A small manufacturer of pump seals puts its mechanical seals together by hand. Output is too low, and incomplete seals reach customers. It needs an automated assembly machine with parts feeders that builds, presses and inspects each seal, and drops good and bad ones into separate crates. One operator tops up parts and clears jams.

Each seal has an O-ring (13 mm bore, 3 mm section), then a shell, wave spring, rubber bellows and face ring, each 30 mm across and 8 mm high, with bores that pass a 12 mm shaft. Shell, bellows and face ring have a neck at one end, 20 mm across and 2 mm high, which enters the next ring. The O-ring lies in the shell's recess. The stack stands 28 mm high, 26 mm once pressed. The face ring's lapped neck must not be pressed on. O-rings arrive dusted with talc, which must be removed before the shell covers them.

The machine works two shifts in a heated hall. It is a mid-priced product; reliability counts for more than the last saving. Twelve are built a year, by a special-machine builder with general metalworking, fabrication, plastics and finishing equipment, and suppliers of castings, mouldings, heat treatment, drives, pneumatics and controls.

| Need | Target or limit |
|---|---|
| Output | at least 1,200 seals/h |
| Pressing force | at least 2.0 kN |
| Floor area, doors shut | 5.0 x 3.2 m |
| Height | 2.5 m |
| Total mass | 2,000 kg |
| Electricity | 400 V three-phase, 16 A socket, 1.6 kW |
| Compressed air | 0.6 MPa, 10 mm tube |
| Bellows stock | 2 h without refilling |
| Noise at the operator | 80 dB(A) |
| Guarding | no hand reaches moving tools; they stop within 0.5 s of a door opening |
| Customer's crates | 550 x 380 x 230 mm |
| Customer's monitor | VESA 100 |

The designer's answer:

**Ten jobs in three seconds**

1,200 seals an hour leaves 3.0 s for each. The work splits into ten jobs: check that the nest is empty, place the O-ring, remove dust, load four rings, press, inspect and reject, unload. If each job has its own station, the slowest one sets the pace.

A straight line of pallets would fit the floor, but every pallet must be located at every station and then returned. A dial carries ten nests in a closed ring, and one mechanism locates them all. I choose a dial with nests on a 250 mm radius, 36 degrees apart.

**Turning and locking the dial**

A servo table would have to hold position electrically. A bought cam indexer locks the dial mechanically in dwell. Its 0.25 kW motor turns the camshaft at 1,400 / 20 = 70 rpm. The cam moves the dial during 270 degrees of a turn, so a step takes 0.64 s.

Dial, nests and turret have an inertia of about 0.8 kg m². A peak acceleration near 8.5 rad/s² needs 7 N m; the drive gives an estimated 85 N m on the cam's steepest part. That margin has a price: no slipping clutch protects a jammed nest, which could see 85 / 0.25 = 340 N, and 680 N at the drive's peak of 170 N m. Whether mandrel and fingers stand that must be worked out before release; if not, the drive needs an overload clutch.

The dial is 18 mm aluminium, 570 mm across, faced on both sides. A spigot centres it, and a dowel in a radial slot only stops it turning.

**A nest that guides falling rings**

Each nest has a 12 mm mandrel, 36 mm long, inside a collar of 30.4 mm bore. The collar centres shell and spring while the dial moves. At two shifts each nest sees some 480,000 seals a year, so it is tool steel, turned, hardened and ground.

All loaders release at the level where they pick, 23 mm above the seat. The first ring falls along the mandrel; the last is let go 1 mm above the bellows' neck. Four identical loaders with one lift stroke therefore replace four different ones.

The mandrel's foot is 13.2 mm across. It stretches the 13 mm O-ring slightly and holds it under the dust suction. The foot narrows to 12 mm only 4.5 mm above the seat, so the shell's bore must clear it above the O-ring; that is to be checked on real shells. A tighter bore needs a lower foot.

**Pick, carry, place**

Each of six transfer units has a 125 mm air slide on a ball rail, a 40 mm lift and a parallel gripper. The slide's 20 mm cylinder with its 8 mm rod pulls 132 N at 0.5 MPa. About 1.5 kg moves; reaching 400 mm/s within 20 mm takes only 6 N. A shock absorber at the pick end and cushions at both ends stop it.

Four lift moves take 0.64 s, two slide moves 0.63 s and the jaws 0.14 s. With the dial's step, done one after another, that is 2.05 s. I plan a 2.5 s cycle, which leaves 0.45 s for valves, sensors, speeding up and slowing down.

**Pressing without bending the dial**

A 63 mm cylinder gives 1.56 kN at 0.5 MPa, too little. An 80 mm one gives 2.51 kN in theory and is rated at 2.35 kN.

Unsupported, 2.51 kN at 250 mm would put 628 N m into the indexer's bearings. A steel anvil on the table stands 0.1 mm under the dial, set by a peeled shim. The dial yields onto it, and the force returns through the table and four posts.

The 25 mm steel head overhangs the nearest posts by 65 mm. The moment is 163 N m. With 22 mm deducted for each post seat, 96 mm of width remains, and the stress is about 16 MPa.

The ram runs on bronze bushes on two posts; a floating coupling keeps side load off the rod. The punch's 23 mm bore clears the lapped neck, and its rim bears on the shoulder. A whole seal stops it 2 mm before the end of its stroke. With one of the four 30 mm rings missing it runs on, and a switch shows it. The camera, which sees only the top, could miss that. Neither shows a missing O-ring: a sensor must be added that looks at the seat before the shell covers it.

**Four bowls, one track pattern**

Bowls on the table would crowd the tools and shake the nests. They stand on the floor, on their own stands, and feed through ports in the guard. Each bowl twists 0.1 degrees each way at 50 Hz on leaves leaning 30 degrees at 125 mm radius. It rises 0.126 mm, a peak of 12 m/s², just enough to make parts hop.

A wiper 10 mm above the ledge removes stacked parts and those on edge. A vee notch drops parts lying neck down. The bowls are spun stainless steel: 48 a year don't justify a press tool.

Grooved aluminium tracks, 573 to 787 mm long, lead to fixed pick blocks, where a pin holds back the queue. The longest weighs about 1.95 kg with its cover, screws, sensor and 26 face rings of 8 g, against its vibrator's 2 kg limit; rings over about 10 g would exceed it. Shells and face rings must be weighed first, and a stronger vibrator chosen if need be.

Bellows need two hours' stock, so their bowl gets a vibrating hopper, called by a level sensor. It holds about 39 litres; at 10 ml a part, loosely packed, that is 3,900 bellows. The spring bowl gets a foam-lined steel cover against noise.

**O-rings from the roof**

A fifth bowl would need more floor and another track through the doors. A drum on the roof needs neither. Its 3 mm disc has 20 mm pockets that each take one O-ring, 19 mm across. An air jet blows the ring down a flat hose to a gate over the mandrel. The gate draws aside, and a sleeve pushes the ring to its seat.

**Base, guard and making twelve**

The base is welded 70 mm square tube, with two beams under the dial. The table is 19 mm steel, faced from 20 mm. A 40 mm table would add 420 kg and break the mass limit. Our laser bed is 1,500 mm wide, so the table is one plate and two edge strips.

At twelve a year, sawn bar, laser-cut sheet and drilling jigs suit most of the rest. Pick blocks and the camera and sensor arms are aligned first, then reamed together with their pillars and dowelled, which avoids tight tolerances across several parts.

The guard is slotted profile with 5 mm polycarbonate. The chutes are 60 mm wide inside and fall at 21 degrees on polyethylene liners. Openings of 60 x 42 mm would let the seals out easily. But above 40 mm ISO 13857 asks for 850 mm to the nearest moving tool, and the good chute's gripper is only about 380 mm behind. For a square opening of up to 40 mm, 200 mm is enough. A pressed seal measures at most √(30² + 24²) = 38.4 mm, from its foot to its shoulder. So two cheeks and a lid narrow each chute to a tunnel 39.5 mm square where it leaves the guard.

**Power, air and stopping**

Indexer motor about 350 W, bowls 640, track vibrators 160, hopper 100 and 24 V supply 270: some 1.52 kW. The 24 V supply carries 8.9 of its 10 A.

Hoses and leads rise through grommets in the table; those to lift and gripper run in an energy chain. Door switches and stop buttons act on a two-channel safety relay. It cuts the motor and feeders, applies the motor brake and dumps the air. A check valve holds the press.

**Building and servicing it**

Base and table come first, then indexer, anvil, dial and nests. The low guard panes, tracks, press, chutes, transfers, O-ring placer and camera follow, then the rest of the guard, the roof and the drum. Feeders, hopper, crates, filling platform, floor cover and the wheeled console come last. The hopper's tower and the console are painted before their electrics go in, through a hatch and an open back.

**Check against the brief**

- Output: to be tested; 2.5 s would give 1,440/h.
- Force: met, 2.35 kN rated against 2.0. Pressed height of 26 mm: to be tested.
- Lapped neck: not shown yet. It is 1.5 mm clear all round with the ring centred; real rings must have less play than that on the mandrel.
- Talc removal and detection of bad seals: to be tested, once the O-ring's sensor is in.
- Floor: met, 4.5 x 2.8 m of 5.0 x 3.2, including the mains plug and the parked platform. Height: met, 2.21 m of 2.5.
- Mass: estimated at 1,770 kg with the platform; to be weighed.
- Electricity: 400 V and 16 A plug met; 1.6 kW to be measured. Air: met, 10 mm inlet, regulated from 0.6 to 0.5 MPa.
- Bellows stock: about 3.2 h by volume; to be tested.
- Noise: to be tested; three bowls are uncovered, and need covers too if it exceeds 80 dB(A).
- Stopping: to be tested. A slide already moving can finish its 0.31 s stroke. Raised lifts can sink once the air is dumped, so they need check valves like the press.
- Reach: met at the chutes. The good chute's gripper is about 380 mm behind a 39.5 mm square opening; ISO 13857 asks for 200 mm. Missed at the drum: from the platform a hand can enter its 205 mm mouth while the disc turns. It needs a lid with a safety switch.
- Free run through the tunnels: to be tested, above all with rejected seals that come apart. One left unpressed measures √(30² + 26²) = 39.7 mm and could wedge if it tips over; the reject chute needs a guide that keeps it from tipping.
- Crates and VESA 100: met; the shelves are 564 mm wide for 550 mm crates, and the mast's holes 100 mm apart.
- Two-shift life: to be tested; suppliers must first give life figures for 4.8 million seals a year. Price: not costed.

The drum is filled at 2.2 m. From a step the operator could fall, so a bought wheeled platform with brakes and handrails comes with the machine. Its deck is 1.0 m high, and it parks behind the console. The drum's mouth is 0.7 m in from the guard's edge; a scoop 0.5 m long reaches it. Five cables cross the 0.9 m of floor between base and console, where people would trip over them. They lie side by side under an aluminium cover with ramped sides, 20 mm high.

Other weak spots need the buyer's consent. The other three bowls, with about 3 litres or 300 parts in each, need topping up every quarter of an hour at 1,200 seals/h. The hopper limits one guard door to 51 degrees, and a feeder limits one base door to 30. Another seal size needs new nests, fingers, tracks and bowl tooling.

design.py (build123d, millimetres) builds the pieces and their assembly, and ends with product, the parts list, where each made piece names the folder of its shop programs. Its other words: bodies: what moves as one, the first standing still; joins: how the copies of a body hold; joints: a tree, each at 0 in the pose drawn; stops: copies that meet at the end of a range; couples: gears, screws, belts and cables; cables: drawn only; order: each copy with the way it comes from, and how far; show: about six seconds of the product at work; beside: lies by the product; yearly: how many are made in a year; spec: the ratings, loads, sizes and flows of such a product; drives: what moves each axis; tools: tool points with their payload; tolerances: datums, sizes and fits that matter, by piece. Part 1 of 7:

FILE: design.py
"""Ten-station dial machine that assembles, presses, inspects and sorts mechanical seals."""
import functools
import itertools
import math
from collections import defaultdict
from contextlib import contextmanager

from build123d import *


# ------------------------------------------------------------------ sizes
# Base
HALF, TABLE_Z, TABLE_T = 800, 800, 19  # the table's top is milled flat, from 20 mm plate
FRAME_Z, TUBE, TUBE_WALL, TUBE_R, PAD_T = 110, 70, 5, 7.5, 20
FRAME_TOP, LEG_AT, OPENING = TABLE_Z - TABLE_T, HALF - TUBE / 2, HALF - TUBE
SILL_Z, LINTEL_Z = FRAME_Z + TUBE, FRAME_TOP - TUBE
DOOR_Z, OPENING_H = (SILL_Z + LINTEL_Z) / 2, LINTEL_Z - SILL_Z
BEAM_Y, FLOOR_T = (-180, 180), 3  # beams under the table and floor of the base
TABLE_BOLTS = (-700, -320, 320, 700)
BASE_HINGES, BASE_LATCH = (DOOR_Z - 180, DOOR_Z + 180), 63
PANEL_T, PANEL_SET, BATTEN_W, BATTEN_T, PANEL_SCREWS = 2, 8, 25, 5, (-680, 0, 680)
GRIP_X, GRIP_Z = 538, 640
DOOR_T, DOOR_DEPTH, DOOR_GAP = 1.5, 20, 2
FOOT_D, FOOT_H = 105, 222

# Guard
GUARD_Z, PROFILE, SLOT, LIP, CORE = 1820, 40, 8.2, 4.3, 6.8
POST_AT, SPAN, RAIL_Z = HALF - PROFILE / 2, HALF - PROFILE, GUARD_Z - PROFILE / 2
SHORT_POST_X, SHORT_POST_H, PANE_T = -27, 375, 5
LOW_PANE_Z, SIDE_PANE_Z, PANE_SCREWS, EDGE_SCREWS = 1185, 1240, (850, 1140), (-260, 260)
GUARD_DOOR_TOP, LONG_HINGES, SHORT_HINGES = GUARD_Z - PROFILE - 2, (1012, 1588), (1285, 1632)
HINGE_HOLE, PAIR, HINGE_T, SWING = 20, 15, 5, 100
PULL_X, PULL_Z, SIDE_PULL_Z, PULL_W, PULL_H = 72, 1300, 1400, 30, 102
SWITCH_X, SWITCH_H, STRIKER_T = 92, 40, 6
CATCH_X, CATCH_Y, CATCH_W, CATCH_H, CATCH_FOOT, CATCH_PLATE_T, CATCH_STRIKER_Z = 42, -757, 46, 26, 5, 10, 13
RIB_X, RIB_H, RIB_TOP = 14, 35, 1750
PORT_W, PORT_H, PORT_T, PORT_SCREW = 90, 50, 5, 58
ROOF_SCREWS = [(-700, POST_AT), (0, POST_AT), (700, POST_AT), *[(s * POST_AT, y) for s in (-1, 1) for y in (40, 690)]]
TOWER_AT, TOWER_SCREWS = (-752, 752), [(20, 28), (-28, -20)]
BUTTON_BOX_Z, BRACKET_T, POST_LEAD_Z = (1340, 1400, 1380, 1435), 3, 1530
HOOD_AT, HOOD_L, HOOD_W, HOOD_H, HOOD_T, HOOD_GAP, HOOD_SCREWS = (-425, 1987), 495, 450, 200, 2, 28, (-190, 190)
HOOD_BAND_SCREWS, HOOD_TOP_SCREW, LEVEL_AT, HOOD_LEAD_Y = (-160, 0, 160), 30, (-176, 48), 100
DRUM_D, DRUM_H, DRUM_Z, DRUM_MOUTH, DRUM_FLOOR_T, DRUM_PLATE_T = 425, 149, 2055, 205, 12, 15
DRUM_LUG_R, DRUM_LUGS, DRUM_POCKET_R, DRUM_OUTLET, DRUM_SCREW = 199, (-30, 90, 210), 185, 45, 70
DISC_T, DISC_GAP, POCKET_D, WIPER_T, WIPER_SCREWS = 3, 0.3, 20, 12, (-5, 5)
DRUM_CONE_R, DRUM_CONE_H, DRUM_CONE_T, HUB_D, SLIDE_PAD_R, SLIDE_PAD_D, SLIDE_PAD_T = 172, 117, 1.5, 40, 150, 16, 4
CHANNEL_H, JET_R, JET_W, SOCKET_R, SOCKET_L, SOCKET_T, SOCKET_SCREW, HOSE_R = 4, 166, 6, 209, 24, 4, (17, -5), 285

# Dial; heights here and at the stations count from the table's top
DIAL_AT, STATIONS, NEST_R, DIAL_D, DIAL_Z, DIAL_T = (65, 0), 10, 250, 570, 200, 18  # the dial is faced on both sides from 20 mm plate
# The seal is an O-ring 13 x 3, which lies in a recess of the shell, and four rings 30 across and 8 high. Shell, bellows and face ring are fed
# wide end down; the top 2 of each is a neck 20 across, which enters the ring above. The spring is a wave spring with closed ends.
# The shell's shoulder stands 6 over the seat, the spring's top 14, the bellows' neck 22 and the face ring's 28; pressed, the seal is 26
PART_D, PART_H, NECK_D, NECK_H, ORING_T, SEAL_H = 30, 8, 20, 2, 3, 26
STACK = 3 * PART_H - NECK_H + 1  # a loader lets its ring go at the level where it picked it: the last one 1 over the third, on the mandrel
STEP, FIRST_NEST, PICK_LEVEL, MANDREL_D, MANDREL_H, MANDREL_FOOT_D, COLLAR_D, COLLAR_H = 360 / STATIONS, 24, 260, 12, 36, 13.2, 38, 10
SEAT_Z, STEP_DOWN, ANVIL_GAP, SHIM_T = PICK_LEVEL - STACK, 0.5, 0.1, 1  # parts step down from spout to track to pick block
PRESS_AT, CLEANER_AT, RING_AT, CHECK_AT, REJECT_AT, GOOD_AT = 96, 276, 312, 348, 60, 24
INDEXER_TURN, CAM_Y, CAM_Z, CAM_D, INDEXER_X = -10, -110, 90, 25, 120
INDEXER_BOLTS, INDEXER_DOWELS = [(x, y) for x in (-136, 136) for y in (-150, 90)], [(-136, -30), (136, 50)]
SLOT_W, SLOT_TRAVEL, TABLE_SLOT_DEPTH = 8.02, 2, 13  # slots for the 8 mm dowels that clock indexer and dial
MOTOR_BOLTS = [(CAM_Y + y, CAM_Z + z) for y in (-52, 52) for z in (-42, 42)]
SPIGOT_D, HUB_R, DOWEL_TURN, NEST_SCREW, NEST_PILOT, CENTRE_Z, CENTRE_SCREW = 100, 68, 30, 24, 12, 290, 27

# Transfer units: x runs outward from the nest, y toward the post
STROKE, LIFT, JAW = 125, 40, 5
BEAM_Z, BEAM_H, BEAM_X, BEAM_FACE, BEAM_T = 405, 70, (55, 280), 53, 15
RAIL_SCREWS, BLOCK_X, BLOCK_SCREW = range(80, 241, 40), 98, 12.5  # MGN15H: rail M3 every 40, block 4 x M3 on 25 x 25
CARRIAGE_X, CARRIAGE_Y, CARRIAGE_T, LIFT_SCREW, DAMPER_Y = 54, 37, 12, 24, 30
POST_X, POST_W, POST_T, POST_FOOT_T, POST_SCREW, BEAM_SCREW = 210, 80, 20, 15, 25, 24
POST_Y, FOOT_SCREW, POST_END_SCREW, POST_DOWEL, COVER_Z = BEAM_FACE + BEAM_T + POST_T / 2, 58, 14, 30, 370
CHAIN_X, CHAIN_R, CHAIN_W, CHAIN_H, CHAIN_END_L, CHAIN_SCREW = 68, 38, 26, 14, 24, 26  # CHAIN_X: the moving end, along the carriage
GRIPPER_Z, GRIPPER_X, GRIPPER_SCREW, PLATE_SCREW, PLATE_T = 352, 14, (16, 33), (15, 73), 8
FINGER_Y, FINGER_Z, FINGER_SCREWS, FINGER_T, SCALLOP_H, SCALLOP = 17, 301, (35, 45), 8, 20, 1.5
FINGER_W, FINGER_L, FINGER_LONGER = 16, 50, STACK - COLLAR_H  # the unloaders' fingers end 1 over the nest's collar
GROOVE, TRACK_W, TRACK_H, GROOVE_H, TRACK_X = PART_D + 1, 50, 20, PART_H + 1, 162
TRACK_COVER_T, TRACK_SLOT, TRACK_SCREW, TRACK_SCREW_END, TRACK_SCREW_PITCH, QUEUE_X, EYE_SCREW = 2, 12, 20, 15, 250, 460, 9
PICK_X, PICK_Y, PICK_T, PICK_RIM, PICK_POST = (88, 161), (-85, 25), 20, 3, (106, -58)
GATE_X, GATE_STROKE, GATE_SCREWS, GATE_Y, GATE_STEP, EYE_X = STROKE + PART_D / 2, 20, (-77, -46), -40, 5, 98
SHAKER_H, SHAKER_FOOT, SHAKER_TOP, PILLAR_D, PILLAR_DOWEL = 110, 85, 45, 30, 11
SHAKER_X = {"shell": 470, "spring": 495, "bellows": 445, "face ring": 555}  # under the middle of each track, as far as the table reaches
CHUTE_L, CHUTE_W, CHUTE_FALL, CHUTE_Z, CHUTE_STAY, CHUTE_BACK = 655, 64, 21, 238, 190, 35
CHUTE_H, CHUTE_T, SHUTTER, SHUTTER_GAP, SHUTTER_SCREW = 30, 2, 160, 4, (82, 55)
LINER_T, LINER_SCREWS = 3, [(9, -15), (9, 15)]
TUNNEL, TUNNEL_L, TUNNEL_OUT, TUNNEL_Z = 39.5, 160, 10, CHUTE_T + LINER_T  # square, at most 40 for the hand's sake; a pressed seal measures up to 38.4

# O-ring placer: x runs outward from the nest
PLACER_X, PLACER_H, HEAD_X, HEAD_W, HEAD_T, HEAD_SCREW, HEAD_DOWEL, HEAD_EYE = 90, 430, -29, 50, 20, 8, 19, -20
HEAD_Z = SEAT_Z + ORING_T + LIFT - CHANNEL_H  # the pusher's stroke ends with the O-ring on the seat
BLADE_T, BLADE_GAP, BLADE_Y, GATE_SLIDE, PUSHER_SLIDE_Z = 1.5, 0.3, (-14, 20), (-8, 247), 383
PUSHER_L, PUSHER_D, PUSHER_BORE, PUSHER_SHANK, PUSHER_ARM_T = 115, 19.6, 13.5, 12, 15

# Press, camera, cleaner
PRESS_POSTS = [(x, y) for x in (65, 165) for y in (-50, 50)]
PRESS_Z, PRESS_T, PRESS_BOLT, PRESS_STROKE, RAM_Z, RAM_T, BUSH_D = 440, 25, 36, 50, 362, 20, 36
PUNCH_H = RAM_Z - PRESS_STROKE - SEAT_Z - (SEAL_H - NECK_H) + 2  # a whole seal stops the punch 2 short of the stroke's end, where a switch reports it
PUNCH_WEB, PUNCH_BORE, PILOT_D, PILOT_H, COUPLING_H = 18, NECK_D + 3, 20, 7, 36
CAMERA_POST, CAMERA_Z, ARM_T, ARM_REACH, ARM_Z, CAMERA_SCREW, LIGHT_SCREW = (340, 78), 500, 10, 80, 300, 25, 27
FILTER_X, FILTER_H, FILTER_SCREW, CUP_H, CUP_SCREW = 250, 285, 40, 105, 34
JUNCTION_AT, GROMMET_D, AIR_INLET = (206, -649), 32, (640, -478)
MOTOR_LEAD, CYCLE_LEAD, TOWER_LEAD, TRANSFER_LEAD, PRESS_LEAD, FILTER_LEAD = (395, -215), (-164, -265), (-695, 695), (325, POST_Y), (235, 0), (FILTER_X, 105)
PLACER_LEAD = (160, 0)

# Bowl feeders: centre, nest that it feeds, turn of its stand
FEEDERS = {"shell": ((-778, -1058), 240, 15), "spring": ((-1184, -370), 204, -6),
           "bellows": ((-1078, 397), 168, -40), "face ring": ((-691, 1199), 132, -80)}
STAND_R, STAND_Z, STAND_T, SOCKET_D, SOCKET_H, COLUMN_D, CLAMP_Z, GUSSET_T = 243, 58, 20, 100, 192, 88.9, 235, 8
DECK_D, DECK_Z, DECK_T, TOE_T, ISOLATOR_R, ISOLATOR_H, TOE_SCREW, TOES = 480, 622, 12, 10, 160, 30, 208, (60, 150, 240, 330)
MASS_D, MASS_Z, MASS_H, MASS_STEP, SKIRT_D, SKIRT_H, SKIRT_T = 385, 662, 58, 15, 320, 200, 1.5
LEAF_R, LEAF_LEAN, LEAF_T, LEAF_W, LEAF_HOLE, LUG_H, LUG_L = 125, 30, 4, 40, 69, 38, 55
TOP_DISC_D, TOP_DISC_Z, TOP_DISC_T, ARMATURE_T, AIR_GAP, LEAD_AT = 310, 905, 20, 20, 0.7, (0, -70)
BOWL_T, BOWL_R, BOWL_H, CONE_H, BOWL_BEND, BOWL_TWIST = 2, 238, 179, 131, 4, 0.1
DRIVE_PINS, DRIVE_PIN_D = [(-25, 0), (25, 0)], 8
SPIRAL_W, SPIRAL_T, SPIRAL_PITCH, SPIRAL_GROWTH, SPIRAL_QUARTERS, OUTLET_R = 32, 3, 65, 9.8, 8, 222
SELECTOR_ARC, VEE_AT, VEE_LAND, VEE_ANGLE, BOWL_WIPER_ARC, BOWL_WIPER_CLEAR = 50, 35, 4.5, 50, 20, PART_H + 2
SPOUT_L, SPOUT_W, SPOUT_H, SPOUT_GAP = 200, 37, 18, 1
CONTROLLER_Z, CONTROLLER_H, CONTROLLER_SCREW = 405, 190, 103
COVER_D, COVER_T, COVER_H, COVER_TURN, COVER_BAND, FOAM_T, RIM_T = 550, 2, 570, -13, 45, 15, 4
BAYONETS, BAYONET_Z, TOGGLE_Z, TOGGLE_TURN, LID_SCREW_R, LID_HINGE, LID_HANDLE = (45, 135, 225, 315), 18, (120, 510), 5, 261, 195, (40, 190)

# Hopper
HOPPER_AT, HOPPER_TURN, CABINET, CABINET_TUBE, CABINET_TOP, CABINET_TOP_T = (-1425, 796), -55.5, 530, 40, 800, 5
CABINET_OPENING = (CABINET - 2 * CABINET_TUBE, CABINET_TOP - CABINET_TOP_T - FRAME_Z - 2 * CABINET_TUBE)
CABINET_HINGE, HINGE_GAP, HINGE_DEEP, LATCH_IN, TONGUE_DEEP = 200, 4.4, 30, 55, 41
HOPPER_Z, HOPPER_BASE_T, HOPPER_STUDS = 835, 6, [(x, y) for x in (-135, 135) for y in (-178, 178)]
TOWER_W, MOUTH, MOUTH_Z, BAND_H, THROAT, THROAT_Z, HOPPER_T = 315, 425, 1590, 175, 140, 1320, 2
TRAY_W, TRAY_Z, TRAY_X, TRAY_LOW, TRAY_HIGH, TRAY_HOOD, SHELF_T = 154, 1250, (-90, 403), 62, 105, (168, 236), 8
HOPPER_BOX_AT = (-155, 610)
HOPPER_DRIVE_L, HOPPER_DRIVE_H, HOPPER_DRIVE_FEET, TRAY_SCREWS = 250, 150, [(x, y) for x in (-100, 100) for y in (-45, 45)], [(x, y) for x in (-50, 50) for y in (-40, 40)]
HATCH_W, HATCH_Z, HATCH_OPENINGS, HATCH_SCREWS = 304, (965, 1275), ((985, 1075), (1098, 1256)), [(x, z) for x in (-143, 143) for z in (980, 1120, 1260)]
BOWL_EYE_AT, BOWL_EYE_TILT, BOWL_EYE_SEAT, BOWL_EYE_SCREW, BOWL_EYE_LEAD = (115, 1300), 45, 24, 50, 1190

# Console
CONSOLE_AT, CONSOLE_W, CONSOLE_D, CONSOLE_Z, DESK_Z, CONSOLE_H, CONSOLE_T = (2140, -560), 850, 640, 85, 1044, 1250, 2
SLOPE, SLOPE_TOP, STILE_W, STILE_D, DESK_T, CASTOR_IN = 42, 235, 25, 40, 9, 40
SLOPE_L = (CONSOLE_H - DESK_Z) / math.sin(math.radians(SLOPE))
SLOPE_FOOT = SLOPE_TOP - SLOPE_L * math.cos(math.radians(SLOPE))
CONSOLE_OPENING = (CONSOLE_W - 2 * CONSOLE_T - 2 * STILE_W, DESK_Z - CONSOLE_T - CONSOLE_Z - FLOOR_T - 2 * STILE_W)
BACK_SCREWS = (150, 660, 1170)
SELECTORS, START_BUTTONS, STOP_BUTTON, ISOLATOR_AT = [(-275, v) for v in (-110, 5, 120)], [(275, -110), (275, 5)], (270, 120), (355, 105)
ISOLATOR_DEPTH = 62
TOUCH_W, TOUCH_H, TOUCH_UP, TOUCH_RIM, TOUCH_SCREW = 345, 260, 12, 18, 110
MAST_W, MAST_D, MAST_H, MAST_Y, MAST_HOLE, MONITOR_Z, VESA = 216, 36, 440, 282, 18, 1550, 100
BACKPLATE_Y, BACKPLATE_Z, BACKPLATE_SCREWS = 293, 560, [(x, y) for x in (-355, 355) for y in (-375, 375)]
DIN_ROWS, DUCT_ROWS, DIN_SCREW = (250, 10, -230), (130, -110, -330), 310
DIN_SCREWS = [(x, y) for x in (-DIN_SCREW, DIN_SCREW) for y in DIN_ROWS + DUCT_ROWS]

# Crates and floor bin
CRATES, CRATE_L, CRATE_W, CRATE_H, CRATE_TILT = [((918, 175), 0), ((218, 875), 90)], 550, 380, 230, 15
CRATE_LEGS, CRATE_SHELF_W, CRATE_SHELF_T = (-10, 255), 564, 3
TIE_Y, TIE_Z, TIE_H, TIE_T = CRATE_SHELF_W / 2 - CRATE_SHELF_T, FRAME_Z + TUBE / 2, 50, 5
BIN_AT, BIN_W, BIN_L, BIN_H, BIN_R, BIN_T = (1007, -630), 235, 355, 338, 20, 1.5

# Filling platform, parked behind the console, and the cover over the console's cables
PLATFORM_AT, PLATFORM_W, PLATFORM_L, PLATFORM_H, PLATFORM_RAIL = (2250, 790), 600, 600, 1000, 1100
BRIDGE_AT, BRIDGE_L, BRIDGE_CHANNEL, CABLE_LANE = (810, -353, 0), 900, (70, 16), -304

# Units in the base, where cables leave it, and earth points
BASE_UNITS = {"Valve island": (-100, -20), "Air service unit": (420, -480), "Distribution box": (380, 450), "Remote IO block": (-330, 450)}
ENTRIES = {"power": (620, 130), "control": (620, 40), "shell": (-560, -620), "spring": (-620, -250), "bellows": (-620, 250), "face ring": (-620, 620), "hopper": (-620, 520),
           "fieldbus": (620, 240), "safety": (620, 280), "camera": (620, 320)}
GLAND_THREADS = {"Large": 25, "Small": 16}
FLOOR_GLANDS = {"Large": [ENTRIES["power"], ENTRIES["control"]], "Small": [ENTRIES[name] for name in (*FEEDERS, "hopper", "fieldbus", "safety", "camera")]}
BASE_EARTH, TABLE_EARTH, DECK_EARTH, CABINET_EARTH, HOPPER_EARTH, CONSOLE_EARTH, DOOR_EARTH = (440, 150), (500, 300), (-110, -90), (110, -60), (-90, 0), (-80, 200), 70
LUG_T, LUG_REACH = 1.5, 20

# Metric threads: pitch, clearance hole, socket head diameter, key
METRIC = {3: (0.5, 3.4, 5.5, 2.5), 4: (0.7, 4.5, 7, 3), 5: (0.8, 5.5, 8.5, 4), 6: (1, 6.6, 10, 5), 8: (1.25, 9, 13, 6),
          10: (1.5, 11, 16, 8), 12: (1.75, 13.5, 18, 10), 16: (2, 17.5, 24, 14)}
BUTTON_HEADS, NUTS = {4: (7.6, 2.2, 2.5), 5: (9.5, 2.75, 3), 6: (10.5, 3.3, 4), 8: (14, 4.4, 5)}, {5: (8, 4.7), 8: (13, 6.8), 10: (16, 8.4), 16: (24, 14.8)}
WASHERS, CLINCH = {3: (3.2, 7, 0.5), 5: (5.3, 10, 1)}, {4: (5.4, 7.9), 5: (6.4, 8.7)}  # ISO 7089; hole and body of a clinch nut
PANEL_HOLE, SINK = 22.5, 2.24  # IEC 60947-5-1 mounting hole; ISO 10642 head over its thread

STEEL, SHEET, STAINLESS, ALU, ALU_SHEET, EXTRUDED = "mild steel S235", "steel DC01", "stainless steel 304", "aluminium 6061-T6", "aluminium 5052-H32", "aluminium 6063-T6"
BLACK, GREEN_GREY, GREY, DARK_GREY = "#1f1f1d paint", "#586052 paint", "#6f6e67 paint", "#62676a paint"
HARD_ANODISED = "#9a9b96 anodised"
PURPLE, TEAL, ORANGE, RED, SILVER = "#7a1fa8 paint", "#2f7d76 paint", "#e8843c paint", "#b3261e paint", "aluminium"


# ------------------------------------------------------------------ modelling helpers
X, Y, Z, NX, NY, NZ = (1, 0, 0), (0, 1, 0), (0, 0, 1), (-1, 0, 0), (0, -1, 0), (0, 0, -1)
CUT, ON_FLOOR = Mode.SUBTRACT, (Align.CENTER, Align.CENTER, Align.MIN)
PIECES, HOLES, STUDS = {}, [], []


def sin(angle):
    return math.sin(math.radians(angle))


def cos(angle):
    return math.cos(math.radians(angle))


def polar(r, angle, *z):
    return (r * cos(angle), r * sin(angle), *z)


def level(points, z):
    return [(x, y, z) for x, y in points]


def face(origin=(0, 0, 0), z=Z, x=None):
    return Plane(origin, x or (Y if abs(tuple(z)[0]) > 0.999 else X if abs(tuple(z)[0]) < 1e-6 else Vector(Z).cross(Vector(z))), z)


def at(origin=(0, 0, 0), z=Z, x=None):
    return face(origin, z, x).location


def made(name, material, finish, **more):
    """Enters a piece that the shop makes."""
    def enter(make):
        PIECES[name] = {"folder": make.__name__[5:], "material": material, "finish": finish, **more}
        return functools.cache(make)
    return enter


def bought(name, what, finish, grams, material="steel", **more):
    """Enters a bought piece, with the threads that its function draws."""
    def enter(make):
        PIECES[name] = {"bought": what, "finish": finish, "grams": grams, "material": material, **more}

        @functools.cache
        @functools.wraps(make)
        def with_threads():
            HOLES.clear()
            STUDS.clear()
            shape = make()
            tapped_holes = [{"male": False, "d": h["tap"], "pitch": h["pitch"], "from": h["at"], "to": tuple(Vector(h["at"]) + Vector(h["along"]) * h["tap_depth"])} for h in HOLES if "tap" in h]
            if tapped_holes or STUDS:
                PIECES[name]["threads"] = tapped_holes + STUDS
            return shape
        return with_threads
    return enter


def slab(xs, ys, zs, r=0, mode=Mode.ADD):
    """A box between two values on each axis, its upright edges rounded by r."""
    with BuildSketch(Plane.XY.offset(min(zs))) as plan:
        with Locations((sum(xs) / 2, sum(ys) / 2)):
            size = abs(xs[1] - xs[0]), abs(ys[1] - ys[0])
            RectangleRounded(*size, r) if r else Rectangle(*size)
    extrude(plan.sketch, abs(zs[1] - zs[0]), mode=mode)


def about(size, middle=0):
    return middle - size / 2, middle + size / 2


def boss(d, start, length, way=Z, mode=Mode.ADD):
    with Locations(at(start, way)):
        Cylinder(d / 2, length, align=ON_FLOOR, mode=mode)


def prism(points, length, plane=Plane.XY, mode=Mode.ADD):
    with BuildSketch(plane) as outline:
        Polygon(*points, align=None)
    extrude(outline.sketch, length, dir=plane.z_dir, mode=mode)


def turned(points, rounds=(), mode=Mode.ADD):
    """A (radius, z) outline revolved about z; rounds are (number of the corner, radius)."""
    with BuildSketch() as outline:
        Polygon(*points, align=None)
        for corner, r in rounds:
            fillet(outline.vertices().sort_by_distance(points[corner])[0], r)
    revolve(Plane.XZ * outline.sketch, Axis.Z, mode=mode)


def sector(radii, zs, angles, mode=Mode.ADD):
    """Part of a ring about z: a rolled shell, or a window in one."""
    with BuildSketch(Plane.XZ.rotated((0, 0, angles[0]))) as outline:
        with Locations((sum(radii) / 2, sum(zs) / 2)):
            Rectangle(radii[1] - radii[0], zs[1] - zs[0])
    revolve(outline.sketch, Axis.Z, angles[1] - angles[0], mode=mode)


def hexagon(flats, start, length, way=Z, mode=Mode.ADD):
    prism([polar(flats / 2 / cos(30), a) for a in range(0, 360, 60)], length, face(start, way), mode)


def box_tube(w, h, wall, r, length):
    slab(about(w), about(h), (0, length), r)
    slab(about(w - 2 * wall), about(h - 2 * wall), (0, length), r - wall, CUT)


def folded(path, t, span, plane=Plane.XZ, r=None):
    """Sheet on the left of a path, bent with the inside radius r; span is its width along the plane's normal."""
    r, points = r or t, [Vector(p) for p in path]
    lefts = [Vector(Z).cross(b - a).normalized() for a, b in zip(points, points[1:])]
    pairs = list(zip([lefts[0], *lefts], [*lefts, lefts[-1]]))
    inner = [p + (a + b) * (t / (1 + a.dot(b))) for p, (a, b) in zip(points, pairs)]
    with BuildSketch() as section:
        Polygon(*[(p.X, p.Y) for p in points + inner[::-1]], align=None)
        for p, q, (a, b) in list(zip(points, inner, pairs))[1:-1]:
            for corner, radius in zip((q, p) if a.cross(b).Z > 0 else (p, q), (r, r + t)):
                fillet(section.vertices().sort_by_distance(corner)[0], radius)
    extrude(plane.offset(span[0]) * section.sketch, span[1] - span[0], dir=plane.z_dir)


def tray(w, h, depth, t):
    """A sheet with four edges folded up, its outer face at z = 0 and its corners relieved."""
    for across, along, plane in ((w, h, Plane.XZ), (h, w, Plane.YZ)):
        folded([(-across / 2, depth), (-across / 2, 0), (across / 2, 0), (across / 2, depth)], t, about(along - 6 * t), plane)


def drilled(points, out, d, depth, blind=False, **more):
    """Holes from the face that looks along out; a blind one ends in the drill's point."""
    for point in points:
        HOLES.append({"at": tuple(point), "along": tuple(-Vector(out)), "d": d, "depth": depth, "blind": blind, **more})
    with Locations(*[at(point, -Vector(out)) for point in points]):
        Cylinder(d / 2, depth, align=ON_FLOOR, mode=CUT)
        if blind:
            with Locations((0, 0, depth)):
                Cone(d / 2, 0, 0.3 * d, align=ON_FLOOR, mode=CUT)


def cleared(points, out, size, depth, sunk=0):
    """Clearance holes for screws, counterbored where their heads are sunk."""
    drilled(points, out, METRIC[size][1], depth)
    if sunk:
        drilled(points, out, METRIC[size][2] + 2, sunk, flat=True)


def clinch_holes(points, out, size, depth):
    drilled(points, out, CLINCH[size][0], depth, clinch=True)


def countersunk(points, out, size, depth):
    """Clearance holes for ISO 10642 screws."""
    drilled(points, out, METRIC[size][1], depth, countersink=SINK * size)
    with Locations(*[at(point, -Vector(out)) for point in points]):
        Cone(SINK * size / 2, 0, SINK * size / 2, align=ON_FLOOR, mode=CUT)


def seats(points, out, d, depth, blind=False):
    """Reamed holes with a lead-in, for pilots."""
    drilled(points, out, d, depth, blind, ream=True, countersink=d + 2)
    with Locations(*[at(point, -Vector(out)) for point in points]):
        Cone(d / 2 + 1, 0, d / 2 + 1, align=ON_FLOOR, mode=CUT)


def tapped(points, out, size, depth, blind=False, pitch=None):
    pitch = pitch or METRIC[size][0]
    drilled(points, out, round(size - pitch + 0.01, 1), depth + 3 * pitch * blind, blind, tap=size, pitch=pitch, tap_depth=depth)
    with Locations(*[at(point, -Vector(out)) for point in points]):
        Cylinder(size / 2, depth, align=ON_FLOOR, mode=CUT)


def stud(size, start, length, way=Z, pitch=None):
    """A male thread on a bought piece."""
    boss(size, start, length, way)
    STUDS.append({"male": True, "d": size, "pitch": pitch or METRIC[size][0], "from": tuple(start), "to": tuple(Vector(start) + Vector(way) * length)})


def openings(points, d, t, z=0):
    """Round holes that are cut with the blank."""
    with Locations(*level(points, z)):
        Cylinder(d / 2, t, align=ON_FLOOR, mode=CUT)


def dowel_slot(point, toward, top, depth):
    """Points at the pin or spigot that locates the piece, so that its own dowel only stops the turning."""
    with BuildSketch(face((*point, top), Z, Vector(toward) - Vector(point))) as slot:
        SlotCenterToCenter(SLOT_TRAVEL, SLOT_W)
    extrude(slot.sketch, -depth, mode=CUT)


# ------------------------------------------------------------------ where the stations stand
def nest_at(angle):
    x, y = polar(NEST_R, angle)
    return DIAL_AT[0] + x, DIAL_AT[1] + y


def station(angle, heading=None):
    """Origin on the table under a nest, x outward."""
    return Pos(*nest_at(angle), TABLE_Z) * Rot(0, 0, angle if heading is None else heading)


def track_line(feeder):
    """Direction and length of the tangent from a bowl's outlet circle to its nest."""
    (x, y), angle, _ = FEEDERS[feeder]
    dx, dy = nest_at(angle)[0] - x, nest_at(angle)[1] - y
    far = math.hypot(dx, dy)
    return math.degrees(math.atan2(dy, dx) + math.asin(OUTLET_R / far)), math.sqrt(far ** 2 - OUTLET_R ** 2)


def wall(turn):
    """The four walls are drawn as the front one, with the outside at y = -HALF."""
    return Rot(0, 0, turn)


def port_x(feeder, turn):
    """Where a track passes a wall."""
    line = wall(-turn) * station(FEEDERS[feeder][1], track_line(feeder)[0] + 180)
    start, way = line.position, line.x_axis.direction
    return round(start.X + way.X * (-HALF - PANE_T - start.Y) / way.Y)


def drop_point(angle):
    x, y = polar(NEST_R + STROKE, angle)
    return DIAL_AT[0] + x, DIAL_AT[1] + y


PORTS = {0: ["shell"], 180: ["face ring"], 270: ["spring", "bellows"]}
TABLE_TAPS, TABLE_HOLES, TABLE_DOWELS, TABLE_SEATS, TABLE_GROMMETS = defaultdict(list), defaultdict(list), defaultdict(list), [], []


# ------------------------------------------------------------------ standard parts
@functools.cache
def make_socket_screw(size, length):
    _, _, head, key = METRIC[size]
    with BuildPart() as screw:
        turned([(0, -length), (size / 2 - 0.4, -length), (size / 2, 0.4 - length), (size / 2, 0), (head / 2, 0), (head / 2, 0.9 * size), (head / 2 - 0.08 * size, size), (0, size)])
        hexagon(key, (0, 0, size), 0.55 * size, NZ, CUT)
    return screw.part


@functools.cache
def make_button_screw(size, length):
    head, high, key = BUTTON_HEADS[size]
    with BuildPart() as screw:
        turned([(0, -length), (size / 2 - 0.4, -length), (size / 2, 0.4 - length), (size / 2, 0), (head / 2, 0), (head / 2, 0.15 * high), (0.45 * head, 0.4 * high), (0.22 * head, high), (0, high)])
        hexagon(key, (0, 0, high), 0.6 * high, NZ, CUT)
    return screw.part


@functools.cache
def make_countersunk_screw(size, length):
    head = SINK * size / 2
    with BuildPart() as screw:
        turned([(0, -length), (size / 2 - 0.4, -length), (size / 2, 0.4 - length), (size / 2, size / 2 - head), (head, 0), (0, 0)])
        hexagon(0.625 * size, (0, 0, 0), 0.4 * size, NZ, CUT)
    return screw.part


@functools.cache
def make_set_screw(size, length):
    with BuildPart() as screw:
        boss(size, (0, 0, 0), length, NZ)
        hexagon(size / 2, (0, 0, 0), size / 2, NZ, CUT)
    return screw.part


@functools.cache
def make_nut(size):
    flats, high = NUTS[size]
    with BuildPart() as nut:
        hexagon(flats, (0, 0, 0), high)
        boss(size, (0, 0, 0), high, mode=CUT)
    return nut.part


@functools.cache
def make_lock_nut(size):
    flats, high = NUTS[size]
    with BuildPart() as nut:
        hexagon(flats, (0, 0, 0), high)
        boss(flats - 1, (0, 0, high), 0.3 * size)
        boss(size, (0, 0, 0), 2 * high, mode=CUT)
    return nut.part


@functools.cache
def make_clinch_nut(size):
    shank, body = CLINCH[size]
    with BuildPart() as nut:
        turned([(size / 2, -0.9), (shank / 2, -0.9), (shank / 2, 0), (body / 2, 0), (body / 2, 2), (size / 2, 2)])
    return nut.part


@functools.cache
def make_washer(size):
    bore, outside, thick = WASHERS[size]
    with BuildPart() as washer:
        sector((bore / 2, outside / 2), (0, thick), (0, 360))
    return washer.part


DOWELS = {4: ("Small dowel", 16), 6: ("Long dowel", 40), 8: ("Dowel", 24)}  # diameter: piece, length
PIECES.update({piece: {"bought": f"ISO2338 {d}x{length}"} for d, (piece, length) in DOWELS.items()})


@functools.cache
def make_dowel(d):
    length, lead = DOWELS[d][1], 0.1 * d
    with BuildPart() as pin:
        turned([(0, 0), (d / 2 - lead, 0), (d / 2, lead), (d / 2, length - lead), (d / 2 - lead, length), (0, length)])
    return pin.part


@bought("Panel nut", "thin panel nut M22x1.5", "zinc steel", 12)
def make_panel_nut():
    with BuildPart() as nut:
        hexagon(27, (0, 0, 0), 5)
        tapped([(0, 0, 5)], Z, 22, 5, pitch=1.5)
    return nut.part


def slot_nut(holes):
    """Lies behind the lips of an 8 mm slot; z = 0 is the profile's face."""
    length = holes[-1] - holes[0] + 18
    with BuildPart() as nut:
        half = [(3.9, -2.5), (3.9, -LIP), (8, -LIP), (8, -7.5), (5, -10)]
        prism(half + [(-x, z) for x, z in half[::-1]], length, Plane.XZ.offset(-length / 2))
        tapped([(0, y, -2.5) for y in holes], Z, 5, 7.5)
    return nut.part


@bought("Slot nut", "T-slot nut M5, slot 8", "zinc steel", 11)
def make_slot_nut():
    return slot_nut([0])


@bought("Double slot nut", "T-slot nut 2 x M5, slot 8", "zinc steel", 30)
def make_double_slot_nut():
    return slot_nut([-PAIR, PAIR])


@bought("Levelling foot", "levelling foot, 105 mm pad, M16 stud", "chrome", 750)
def make_levelling_foot():
    with BuildPart() as foot:
        turned([(0, 0), (FOOT_D / 2, 0), (FOOT_D / 2, 10), (30, 36), (14, 40), (0, 40)], [(2, 4)])
        hexagon(24, (0, 0, 40), 12)
        stud(16, (0, 0, 52), FOOT_H - 52)
    return foot.part


@bought("Grommet", "push-in cable grommet for a 32 mm hole", "black rubber", 6, "rubber")
def make_grommet():
    with BuildPart() as grommet:
        turned([(13, -12), (GROMMET_D / 2 + 0.02, -12), (GROMMET_D / 2 + 0.02, 0), (21, 0), (21, 3), (13, 3)])
    return grommet.part


@bought("Mast grommet", "push-in grommet for an 18 mm hole", "black rubber", 2, "rubber")
def make_mast_grommet():
    with BuildPart() as grommet:
        turned([(7, -6), (MAST_HOLE / 2 + 0.02, -6), (MAST_HOLE / 2 + 0.02, 0), (12, 0), (12, 2), (7, 2)])
    return grommet.part


@bought("Cable sleeve", "push-in cable sleeve for a 7 mm hole, 40 long", "black rubber", 1, "rubber")
def make_cable_sleeve():
    with BuildPart() as sleeve:
        turned([(2.3, -PROFILE), (3.52, -PROFILE), (3.52, 0), (5.5, 0), (5.5, 1.5), (2.3, 1.5)])
    return sleeve.part


def gland(size):
    with BuildPart() as body:
        stud(size, (0, 0, 0), 10, NZ, 1.5)
        hexagon(size + 4, (0, 0, 0), 5)
        turned([(0, 5), (size / 2, 5), (size / 2, 12), (size / 2 + 2, 12), (size / 2 + 2, 28), (0, 28)], [(4, 4)])
        boss(0.6 * size, (0, 0, -10), 38, mode=CUT)
    return body.part


def gland_nut(size):
    with BuildPart() as nut:
        hexagon(size + 6, (0, 0, 0), 6)
        tapped([(0, 0, 6)], Z, size, 6, pitch=1.5)
    return nut.part


@bought("Large gland", "cable gland M25x1.5 with cord grip, for 9 to 15 mm", "#8a8c8e plastic", 18, "PA6")
def make_large_gland():
    return gland(GLAND_THREADS["Large"])


@bought("Small gland", "cable gland M16x1.5 with cord grip, for 4.5 to 9.5 mm", "#8a8c8e plastic", 8, "PA6")
def make_small_gland():
    return gland(GLAND_THREADS["Small"])


@bought("Large gland nut", "lock nut M25x1.5 for a cable gland", "#8a8c8e plastic", 3, "PA6")
def make_large_gland_nut():
    return gland_nut(GLAND_THREADS["Large"])


@bought("Small gland nut", "lock nut M16x1.5 for a cable gland", "#8a8c8e plastic", 2, "PA6")
def make_small_gland_nut():
    return gland_nut(GLAND_THREADS["Small"])


PIECES["Earth stud"] = {"bought": "STUD M5x12"}


@functools.cache
def make_earth_stud():
    with BuildPart() as pin:
        turned([(0, 0), (2.5, 0), (2.5, 11.4), (1.9, 12), (0, 12)])
    return pin.part


def earth_hole(x, y, t):
    """For a clinch stud; the coat is masked round it."""
    drilled([(x, y, t)], Z, 5, t, clinch=True)


@bought("Earth lug", "earth ring terminal M5 with toothed washer", "brass", 2, "brass")
def make_earth_lug():
    with BuildPart() as lug:
        boss(10, (0, 0, 0), LUG_T)
        slab((0, 12), about(4), (0, LUG_T))
        boss(6, (10, 0, 3), LUG_REACH - 10, X)
        openings([(0, 0)], 5.3, LUG_T)
    return lug.part


HINGE = "butt hinge 60 x 60 with 100 degree stop"


@bought("Hinge fixed leaf", HINGE, "zinc steel", 70)
def make_hinge_fixed_leaf():
    with BuildPart() as leaf:
        slab((-30, -5.2), about(60), (0, HINGE_T), 2)
        stop = [tuple(Vector(polar(along, SWING)) + Vector(polar(HINGE_T, SWING - 90)))[:2] for along in (2, 13)]  # the open door lies on these ears
        for y, ear in ((-25, -30), (12.5, 25.2)):
            slab((-8, 0), (y, y + 12.5), (0.3, HINGE_T))
            boss(9.4, (0, y, HINGE_T), 12.5, Y)
            prism([(-14, -2), (0, -2), *stop, (-3, stop[1][1])], 4.8, face((0, ear + 4.8, HINGE_T), NY))
        boss(5, (0, -25, HINGE_T), 50, Y)
        cleared([(-HINGE_HOLE, y, HINGE_T) for y in (-PAIR, PAIR)], Z, 5, HINGE_T)
    return leaf.part


@bought("Hinge moving leaf", HINGE, "zinc steel", 55)
def make_hinge_moving_leaf():
    with BuildPart() as leaf:
        slab((5.2, 30), about(50), (0, HINGE_T))
        slab((0, 8), about(24.8), (0.3, HINGE_T))
        boss(9.4, (0, -12.4, HINGE_T), 24.8, Y)
        boss(5.1, (0, -25, HINGE_T), 50, Y, CUT)
        tapped([(HINGE_HOLE, y, 0) for y in (-PAIR, PAIR)], NZ, 5, HINGE_T)
    return leaf.part


# The hinge of the cabinet doors lies in the gap: x = 0 is the stile's face, z = 0 the cabinet's front.
GAP_HINGE, GAP_PIN = "cabinet hinge 50 with 100 degree stop, door leaf to weld on", (HINGE_GAP / 2, 4)


@bought("Cabinet hinge fixed leaf", GAP_HINGE, GREY, 40)
def make_cabinet_hinge_fixed_leaf():
    x, z = GAP_PIN
    with BuildPart() as leaf:
        slab((0, 2), about(50), (-HINGE_DEEP - 7, 0))
        for y in (-25, 12.5):
            slab((0, 2), (y, y + 12.5), (0, z))
            boss(7, (x, y, z), 12.5, Y)
        boss(3.5, (x, -25, z), 50, Y)
        cleared([(2, y, -HINGE_DEEP) for y in (-PAIR, PAIR)], X, 4, 2)
    return leaf.part


@bought("Cabinet hinge moving leaf", GAP_HINGE, GREY, 25)
def make_cabinet_hinge_moving_leaf():
    x, z = GAP_PIN
    with BuildPart() as leaf:
        slab((x, HINGE_GAP), about(50), (-DOOR_DEPTH, 0))
        slab((x, HINGE_GAP), about(24.8), (0, z))
        boss(7, (x, -12.4, z), 24.8, Y)
        lug = 180 - SWING + math.degrees(math.asin(z / 9))  # meets the stile when the door is open
        prism([(0, 0), polar(9, lug), polar(9, lug - 25), (3, 0)], 24.8, face((x, 12.4, z), NY))
        boss(3.6, (x, -25, z), 50, Y, CUT)
    return leaf.part


def latch_housing(length):
    with BuildPart() as housing:
        slab(about(28), (14 - length, 14), (0, 7), 13.9)
        stud(22, (0, 0, 0), 18, NZ, 1.5)
        boss(12.1, (0, 0, 7), 25, NZ, CUT)
        sector((5, 8.2), (-10, -6), (-15, 105), CUT)
    return housing.part


def latch_spindle(length):
    with BuildPart() as spindle:
        boss(12, (0, 0, 7.1), TONGUE_DEEP + 7.1, NZ)
        slab(about(18), (9 - length, 9), (7.1, 13), 8.9)
        sector((5, 8), (-9.9, -6.1), (-15, 15))
        slab(about(8), about(8), (-TONGUE_DEEP - 2.8, -TONGUE_DEEP))
        tapped([(0, 0, -TONGUE_DEEP - 2.8)], NZ, 5, 10, True)
    return spindle.part


@bought("Latch housing", "quarter-turn lever latch with friction brake", "#8c8c88 paint", 90, "zinc")
def make_latch_housing():
    return latch_housing(115)


@bought("Latch lever", "quarter-turn lever latch with friction brake", "#8c8c88 paint", 70, "zinc")
def make_latch_lever():
    return latch_spindle(100)


@bought("Lock housing", "quarter-turn knob latch with friction brake", "black plastic", 40, "zinc")
def make_lock_housing():
    return latch_housing(28)


@bought("Lock knob", "quarter-turn knob latch with friction brake", "black plastic", 35, "zinc")
def make_lock_knob():
    return latch_spindle(22)


@made("Latch tongue", STEEL, "zinc steel")
def make_latch_tongue():
    with BuildPart() as tongue:
        slab((-11, LATCH_IN + 15), about(22), (0, 3), 6)
        slab(about(8.2), about(8.2), (0, 3), mode=CUT)
    return tongue.part


@made("Door stop", STEEL, GREY)
def make_door_stop():
    with BuildPart() as stop:
        slab(about(16), about(16), (0, 40))
    return stop.part


def profile_section(cells):
    """The 40 mm T-slot system with 8 mm slots, one or two cells each way."""
    half, middles = cells * PROFILE / 2, [PROFILE * (k - (cells - 1) / 2) for k in range(cells)]
    side = [(SLOT / 2, half), (SLOT / 2, half - LIP), (10, half - LIP), (10, half - 7.5), (5.2, half - 12.3)]
    with BuildSketch() as section:
        Rectangle(2 * half, 2 * half)
        chamfer(section.vertices(), 1.5)
        with PolarLocations(0, 4):
            for m in middles:
                Polygon(*[(m + x, y) for x, y in side + [(-x, y) for x, y in side[::-1]]], align=None, mode=CUT)
        with GridLocations(2 * half - 9.6, 2 * half - 9.6, 2, 2):
            Rectangle(5.4, 5.4, mode=CUT)
        with Locations(*[(x, y) for x in middles for y in middles]):
            Circle(CORE / 2, mode=CUT)
        if cells > 1:
            RegularPolygon(21, 8, major_radius=False, rotation=22.5, mode=CUT)
    return section.sketch


def beside_screw(x, y):
    """The two dowels that keep a pillar, and what it carries, from turning."""
    return [(x - PILLAR_DOWEL, y), (x + PILLAR_DOWEL, y)]


def pillar(length, dowelled=True):
    with BuildPart() as bar:
        boss(PILLAR_D, (0, 0, 0), length)
        for z, out in ((0, NZ), (length, Z)):
            tapped([(0, 0, z)], out, 8, 20, True)
            if dowelled:
                drilled(level(beside_screw(0, 0), z), out, 4, 10, True, ream=True)
    return bar.part


# ------------------------------------------------------------------ base
def base_tube(length):
    box_tube(TUBE, TUBE, TUBE_WALL, TUBE_R, length)


LEG_Z = FRAME_Z + PAD_T


def front_leg(side):
    with BuildPart() as leg:
        base_tube(FRAME_TOP - LEG_Z)
        x = side * (OPENING + HINGE_HOLE - LEG_AT)
        tapped([(x, -TUBE / 2, z + dz - LEG_Z) for z in BASE_HINGES for dz in (-PAIR, PAIR)], NY, 5, TUBE_WALL)
    return leg.part


@made("Left front leg", STEEL, BLACK)
def make_left_front_leg():
    return front_leg(-1)


@made("Right front leg", STEEL, BLACK)
def make_right_front_leg():
    return front_leg(1)


@made("Rear leg", STEEL, BLACK)
def make_rear_leg():
    with BuildPart() as leg:
        base_tube(FRAME_TOP - LEG_Z)
    return leg.part


@made("Base rail", STEEL, BLACK)
def make_base_rail():
    with BuildPart() as rail:
        base_tube(2 * OPENING)
    return rail.part


@made("Table rail", STEEL, BLACK)
def make_table_rail():
    with BuildPart() as rail:
        base_tube(2 * OPENING)
        cleared([(0, TUBE / 2, OPENING + s) for s in TABLE_BOLTS], Y, 8, TUBE_WALL)
        drilled([(0, -TUBE / 2, OPENING + s) for s in TABLE_BOLTS], NY, 15, TUBE_WALL)  # lets the table's screws and their key in
    return rail.part


@made("Foot pad", STEEL, BLACK)
def make_foot_pad():
    with BuildPart() as pad:
        slab(about(TUBE), about(TUBE), (0, PAD_T), TUBE_R)
        tapped([(0, 0, PAD_T)], Z, 16, PAD_T)
    return pad.part


@made("Mullion", STEEL, BLACK)
def make_mullion():  # behind the gap between the doors
    with BuildPart() as tube:
        box_tube(60, 20, 2, 3, OPENING_H)
    return tube.part


@made("Panel batten", STEEL, BLACK)
def make_panel_batten():
    with BuildPart() as batten:
        slab(about(2 * OPENING - 40), about(BATTEN_W), (0, BATTEN_T))
        tapped([(x, 0, BATTEN_T) for x in PANEL_SCREWS], Z, 5, BATTEN_T)
    return batten.part


@made("Base floor", STEEL, BLACK)
def make_base_floor():
    with BuildPart() as floor:
        slab(about(2 * OPENING + 30), about(2 * OPENING - 4), (0, FLOOR_T))
        slab(about(2 * OPENING - 4), about(2 * OPENING + 30), (0, FLOOR_T))
        for size, points in FLOOR_GLANDS.items():
            openings(points, GLAND_THREADS[size] + 0.5, FLOOR_T)
        openings([AIR_INLET], PANEL_HOLE, FLOOR_T)
        clinch_holes(level(FLOOR_NUTS, FLOOR_T), Z, 5, FLOOR_T)
        earth_hole(*BASE_EARTH, FLOOR_T)
    return floor.part


@made("Base panel", SHEET, GREEN_GREY)
def make_base_panel():
    with BuildPart() as panel:
        slab(about(2 * (OPENING - DOOR_GAP)), about(OPENING_H - 2 * DOOR_GAP), (0, PANEL_T), 2)
        for side in (-1, 1):
            slab(about(105, side * GRIP_X), about(28, GRIP_Z - DOOR_Z), (0, PANEL_T), 3, CUT)
            openings([(x, side * (OPENING_H - BATTEN_W) / 2) for x in PANEL_SCREWS], 5.5, PANEL_T)
    return panel.part


BASE_DOOR_W = OPENING - 2 * DOOR_GAP


def base_door(latch):
    """Its hinges are at -x."""
    with BuildPart() as door:
        tray(BASE_DOOR_W, OPENING_H - 2 * DOOR_GAP, DOOR_DEPTH, DOOR_T)
        openings([(HINGE_HOLE - OPENING / 2, z + dz - DOOR_Z) for z in BASE_HINGES for dz in (-PAIR, PAIR)], 5.5, DOOR_T)
        if latch:
            openings([(OPENING / 2 - BASE_LATCH, 30)], PANEL_HOLE, DOOR_T)
    return door.part


@made("Left base door", SHEET, GREEN_GREY)
def make_left_base_door():
    return base_door(False)


@made("Right base door", SHEET, GREEN_GREY)
def make_right_base_door():
    return base_door(True)


@bought("Door magnet", "pot magnet 16 x 18, 30 N, self-adhesive", "zinc steel", 25)
def make_door_magnet():
    with BuildPart() as magnet:
        boss(16, (0, 0, 0), DOOR_DEPTH - DOOR_T)
    return magnet.part


@made("Table plate", STEEL, "#8b8a83 paint")
def make_table_plate():  # the table is a plate and two edge strips, as the laser's bed is 1500 wide
    with BuildPart() as plate:
        slab(about(2 * HALF), about(2 * OPENING), (0, TABLE_T))
        openings(TABLE_GROMMETS, GROMMET_D, TABLE_T)
        tapped([(x, y, TABLE_T) for x in (-LEG_AT, LEG_AT) for y in TABLE_BOLTS], Z, 8, TABLE_T)
        for size, points in TABLE_TAPS.items():
            tapped(level(points, TABLE_T), Z, size, TABLE_T)
        for size, points in TABLE_HOLES.items():
            cleared(level(points, TABLE_T), Z, size, TABLE_T)
        for d, points in TABLE_DOWELS.items():
            drilled(level(points, TABLE_T), Z, d, TABLE_T, ream=True)
        dowel_slot(*TABLE_SLOT, TABLE_T, TABLE_SLOT_DEPTH)
        seats(level(TABLE_SEATS, TABLE_T), Z, PILOT_D, PILOT_H + 1, True)
        countersunk([(-POST_AT, 0, 0)], NZ, 8, TABLE_T)
        tapped([(-HALF, y, TABLE_T / 2) for y in EDGE_SCREWS], NX, 5, 14, True)
    return plate.part

def table_strip(side):
    with BuildPart() as strip:
        slab(about(2 * HALF), about(TUBE), (0, TABLE_T))
        tapped([(x, 0, TABLE_T) for x in TABLE_BOLTS], Z, 8, TABLE_T)
        tapped([(CATCH_X + x, -side * (CATCH_Y + LEG_AT), TABLE_T) for x in (-PAIR, PAIR)], Z, 5, TABLE_T)
        countersunk([(x, side * (POST_AT - LEG_AT), 0) for x in (-POST_AT, SHORT_POST_X, POST_AT)], NZ, 8, TABLE_T)
    return strip.part


@made("Front table strip", STEEL, "#8b8a83 paint")
def make_front_table_strip():
    return table_strip(-1)


@made("Rear table strip", STEEL, "#8b8a83 paint")
def make_rear_table_strip():
    return table_strip(1)


def eared_base(length, width):
    """The foot of a bought unit: two M5 screws, 10 in from its ends."""
    slab(about(length), about(width), (0, 4), 4)
    cleared([(s * (length / 2 - 10), 0, 4) for s in (-1, 1)], Z, 5, 4)


GLANDS, VALVES, SOCKETS = [(x, z) for z in (35, 75) for x in range(-120, 121, 40)], [26 + 14.4 * (k - 13.5) for k in range(28)], [(x, y) for y in range(-45, 46, 30) for x in range(-135, 136, 30)]
UNIT_LENGTH = {"Valve island": 500, "Air service unit": 240, "Distribution box": 350, "Remote IO block": 350, "Vision computer": 280, "Table junction box": 125}


def ears(piece, middle):
    return [(middle[0] + s * (UNIT_LENGTH[piece] / 2 - 10), middle[1]) for s in (-1, 1)]


FLOOR_NUTS = [point for unit in BASE_UNITS.items() for point in ears(*unit)]


@bought("Valve island", "valve island, 28 valves 5/2, 24 V 0.5 W each, with fieldbus head", "#c9ccd0 paint", 4800, "aluminium")
def make_valve_island():
    with BuildPart() as island:
        eared_base(UNIT_LENGTH["Valve island"], 90)
        slab(about(460), about(90), (4, 36))
        slab((-230, -180), about(90), (36, 80), 4)
        with Locations(*[(x, 0, 36) for x in VALVES]):
            Box(13, 80, 32, align=ON_FLOOR)
    return island.part


@bought("Air service unit", "air service unit G3/8: lockable valve, filter-regulator 0.5 MPa, dump valve 24 V 2 W, pressure switch", "#d8d8d4 paint", 1900, "aluminium")
def make_air_service_unit():
    with BuildPart() as unit:
        eared_base(UNIT_LENGTH["Air service unit"], 90)
        slab(about(190), (32, 36), (4, 180))
        slab(about(190), (-28, 32), (120, 180), 6)
        boss(48, (0, 0, 25), 215)
        boss(42, (0, -28, 150), 18, NY)
        for x in (-65, 65):
            boss(32, (x, 0, 180), 36)
    return unit.part


@bought("Air coupling", "bulkhead quick coupling M22x1.5 for 10 mm tube", "brass", 70, "brass")
def make_air_coupling():
    with BuildPart() as coupling:
        stud(22, (0, 0, 0), 20, pitch=1.5)
        hexagon(27, (0, 0, 0), 8, NZ)
        boss(24, (0, 0, -8), 26, NZ)
        boss(10, (0, 0, -34), 54, mode=CUT)
    return coupling.part


@bought("Distribution box", "distribution box 400 V 16 A with earth bar, a motor outlet and nine fused outlets 230 V", "#c9ccd0 paint", 3800)
def make_distribution_box():
    with BuildPart() as box:
        eared_base(UNIT_LENGTH["Distribution box"], 160)
        slab(about(300), about(200), (4, 120), 8)
        slab(about(304), about(204), (105, 124), 10)
        for x, z in GLANDS:
            boss(22, (x, -100, z), 20, NY)
    return box.part


@bought("Remote IO block", "fieldbus remote I/O block, 80 inputs and 16 outputs, 24 V 6 W, M12 sockets", "#2b2b2e plastic", 1300, "PA6")
def make_remote_io_block():
    with BuildPart() as block:
        eared_base(UNIT_LENGTH["Remote IO block"], 120)
        slab(about(310), about(120), (4, 36), 6)
        with Locations(*level(SOCKETS, 36)):
            Cylinder(8, 10, align=ON_FLOOR)
    return block.part


@bought("Table junction box", "terminal box with 24 screw terminals, 24 V 4 A", "#c8c8c0 plastic", 260, "ABS")
def make_table_junction_box():
    with BuildPart() as box:
        eared_base(UNIT_LENGTH["Table junction box"], 30)
        slab(about(85), about(85), (0, 70), 5)
    return box.part


# ------------------------------------------------------------------ guard
def profile_bar(length, tapped_ends):
    extrude(profile_section(1), length)
    for z, out in ((0, NZ), (length, Z))[:tapped_ends]:
        tapped([(0, 0, z)], out, 8, 24)


@made("Corner post", EXTRUDED, SILVER)
def make_corner_post():
    with BuildPart() as post:
        profile_bar(GUARD_Z - TABLE_Z, 1)
        drilled([(PROFILE / 2, 0, RAIL_Z - TABLE_Z)], X, 7, PROFILE)  # lets the key reach the rails' screws
        drilled([(0, PROFILE / 2, RAIL_Z - TABLE_Z)], Y, 7, PROFILE)
        drilled([(PROFILE / 2, 0, POST_LEAD_Z - TABLE_Z)], X, 7, PROFILE)  # for the button box's lead
        drilled([(0, PROFILE / 2, POST_LEAD_Z - TABLE_Z)], Y, 7, PROFILE)
    return post.part


@made("Short post", EXTRUDED, SILVER)
def make_short_post():
    with BuildPart() as post:
        profile_bar(SHORT_POST_H, 2)
    return post.part


@made("Side post", EXTRUDED, SILVER)
def make_side_post():  # carries the catches of the left doors
    with BuildPart() as post:
        profile_bar(SIDE_PANE_Z - CATCH_PLATE_T - TABLE_Z, 2)
    return post.part


@made("Guard rail", EXTRUDED, SILVER)
def make_guard_rail():
    with BuildPart() as rail:
        profile_bar(2 * SPAN, 2)
    return rail.part


@made("Side guard rail", EXTRUDED, SILVER)
def make_side_guard_rail():
    with BuildPart() as rail:
        profile_bar(2 * SPAN, 2)
        drilled([(PROFILE / 2, 0, SPAN)], X, 7, PROFILE)
    return rail.part


PORT_Z = TABLE_Z + PICK_LEVEL - 2
LOW_PANES = {0: ("Front low pane", (-POST_AT, SHORT_POST_X), LOW_PANE_Z), 180: ("Rear low pane", (-SHORT_POST_X, POST_AT), LOW_PANE_Z),
             270: ("Left low pane", (-POST_AT, 0, POST_AT), SIDE_PANE_Z)}


def low_pane(turn):
    """y = 0 is the table's top."""
    _, posts, top = LOW_PANES[turn]
    with BuildPart() as pane:
        slab((posts[0] - 18, posts[-1] + 18), (-TABLE_T if turn == 270 else 2, top - TABLE_Z), (0, PANE_T), 4)
        openings([(x, z - TABLE_Z) for x in posts for z in PANE_SCREWS], 5.5, PANE_T)
        for x in (port_x(feeder, turn) for feeder in PORTS[turn]):
            slab(about(PORT_W, x), about(PORT_H, PORT_Z - TABLE_Z), (0, PANE_T), 4, CUT)
            openings([(x + dx, PORT_Z - TABLE_Z) for dx in (-PORT_SCREW, PORT_SCREW)], 5.5, PANE_T)
        if turn == 270:
            openings([(x, -TABLE_T / 2) for x in EDGE_SCREWS], 5.5, PANE_T)
    return pane.part


@made("Front low pane", "PC", "clear")
def make_front_low_pane():
    return low_pane(0)


@made("Rear low pane", "PC", "clear")
def make_rear_low_pane():
    return low_pane(180)


@made("Left low pane", "PC", "clear")
def make_left_low_pane():
    return low_pane(270)


@made("Port plate", STEEL, BLACK)
def make_port_plate():
    with BuildPart() as plate:
        slab(about(140), about(190, -22), (0, PORT_T), 3)
        slab(about(PORT_W - 10), about(PORT_H - 10), (0, PORT_T), 3, CUT)
        tapped([(x, 0, PORT_T) for x in (-PORT_SCREW, PORT_SCREW)], Z, 5, PORT_T)
    return plate.part


# name: lower edge, hinges, height of the pull, distance of the chute's notch from the hinges
GUARD_DOORS = {"Long door": (TABLE_Z + 5, LONG_HINGES, PULL_Z, 0), "Short door": (LOW_PANE_Z + 5, SHORT_HINGES, PULL_Z, 0),
               "Side door": (SIDE_PANE_Z + 5, SHORT_HINGES, SIDE_PULL_Z, 0),
               "Good chute door": (TABLE_Z + 5, LONG_HINGES, PULL_Z, round(SPAN - drop_point(GOOD_AT)[1])),
               "Reject chute door": (TABLE_Z + 5, LONG_HINGES, PULL_Z, round(SPAN - drop_point(REJECT_AT)[0]))}
STRIKER_Z = RAIL_Z - PROFILE / 2 - SWITCH_H / 2 - 2
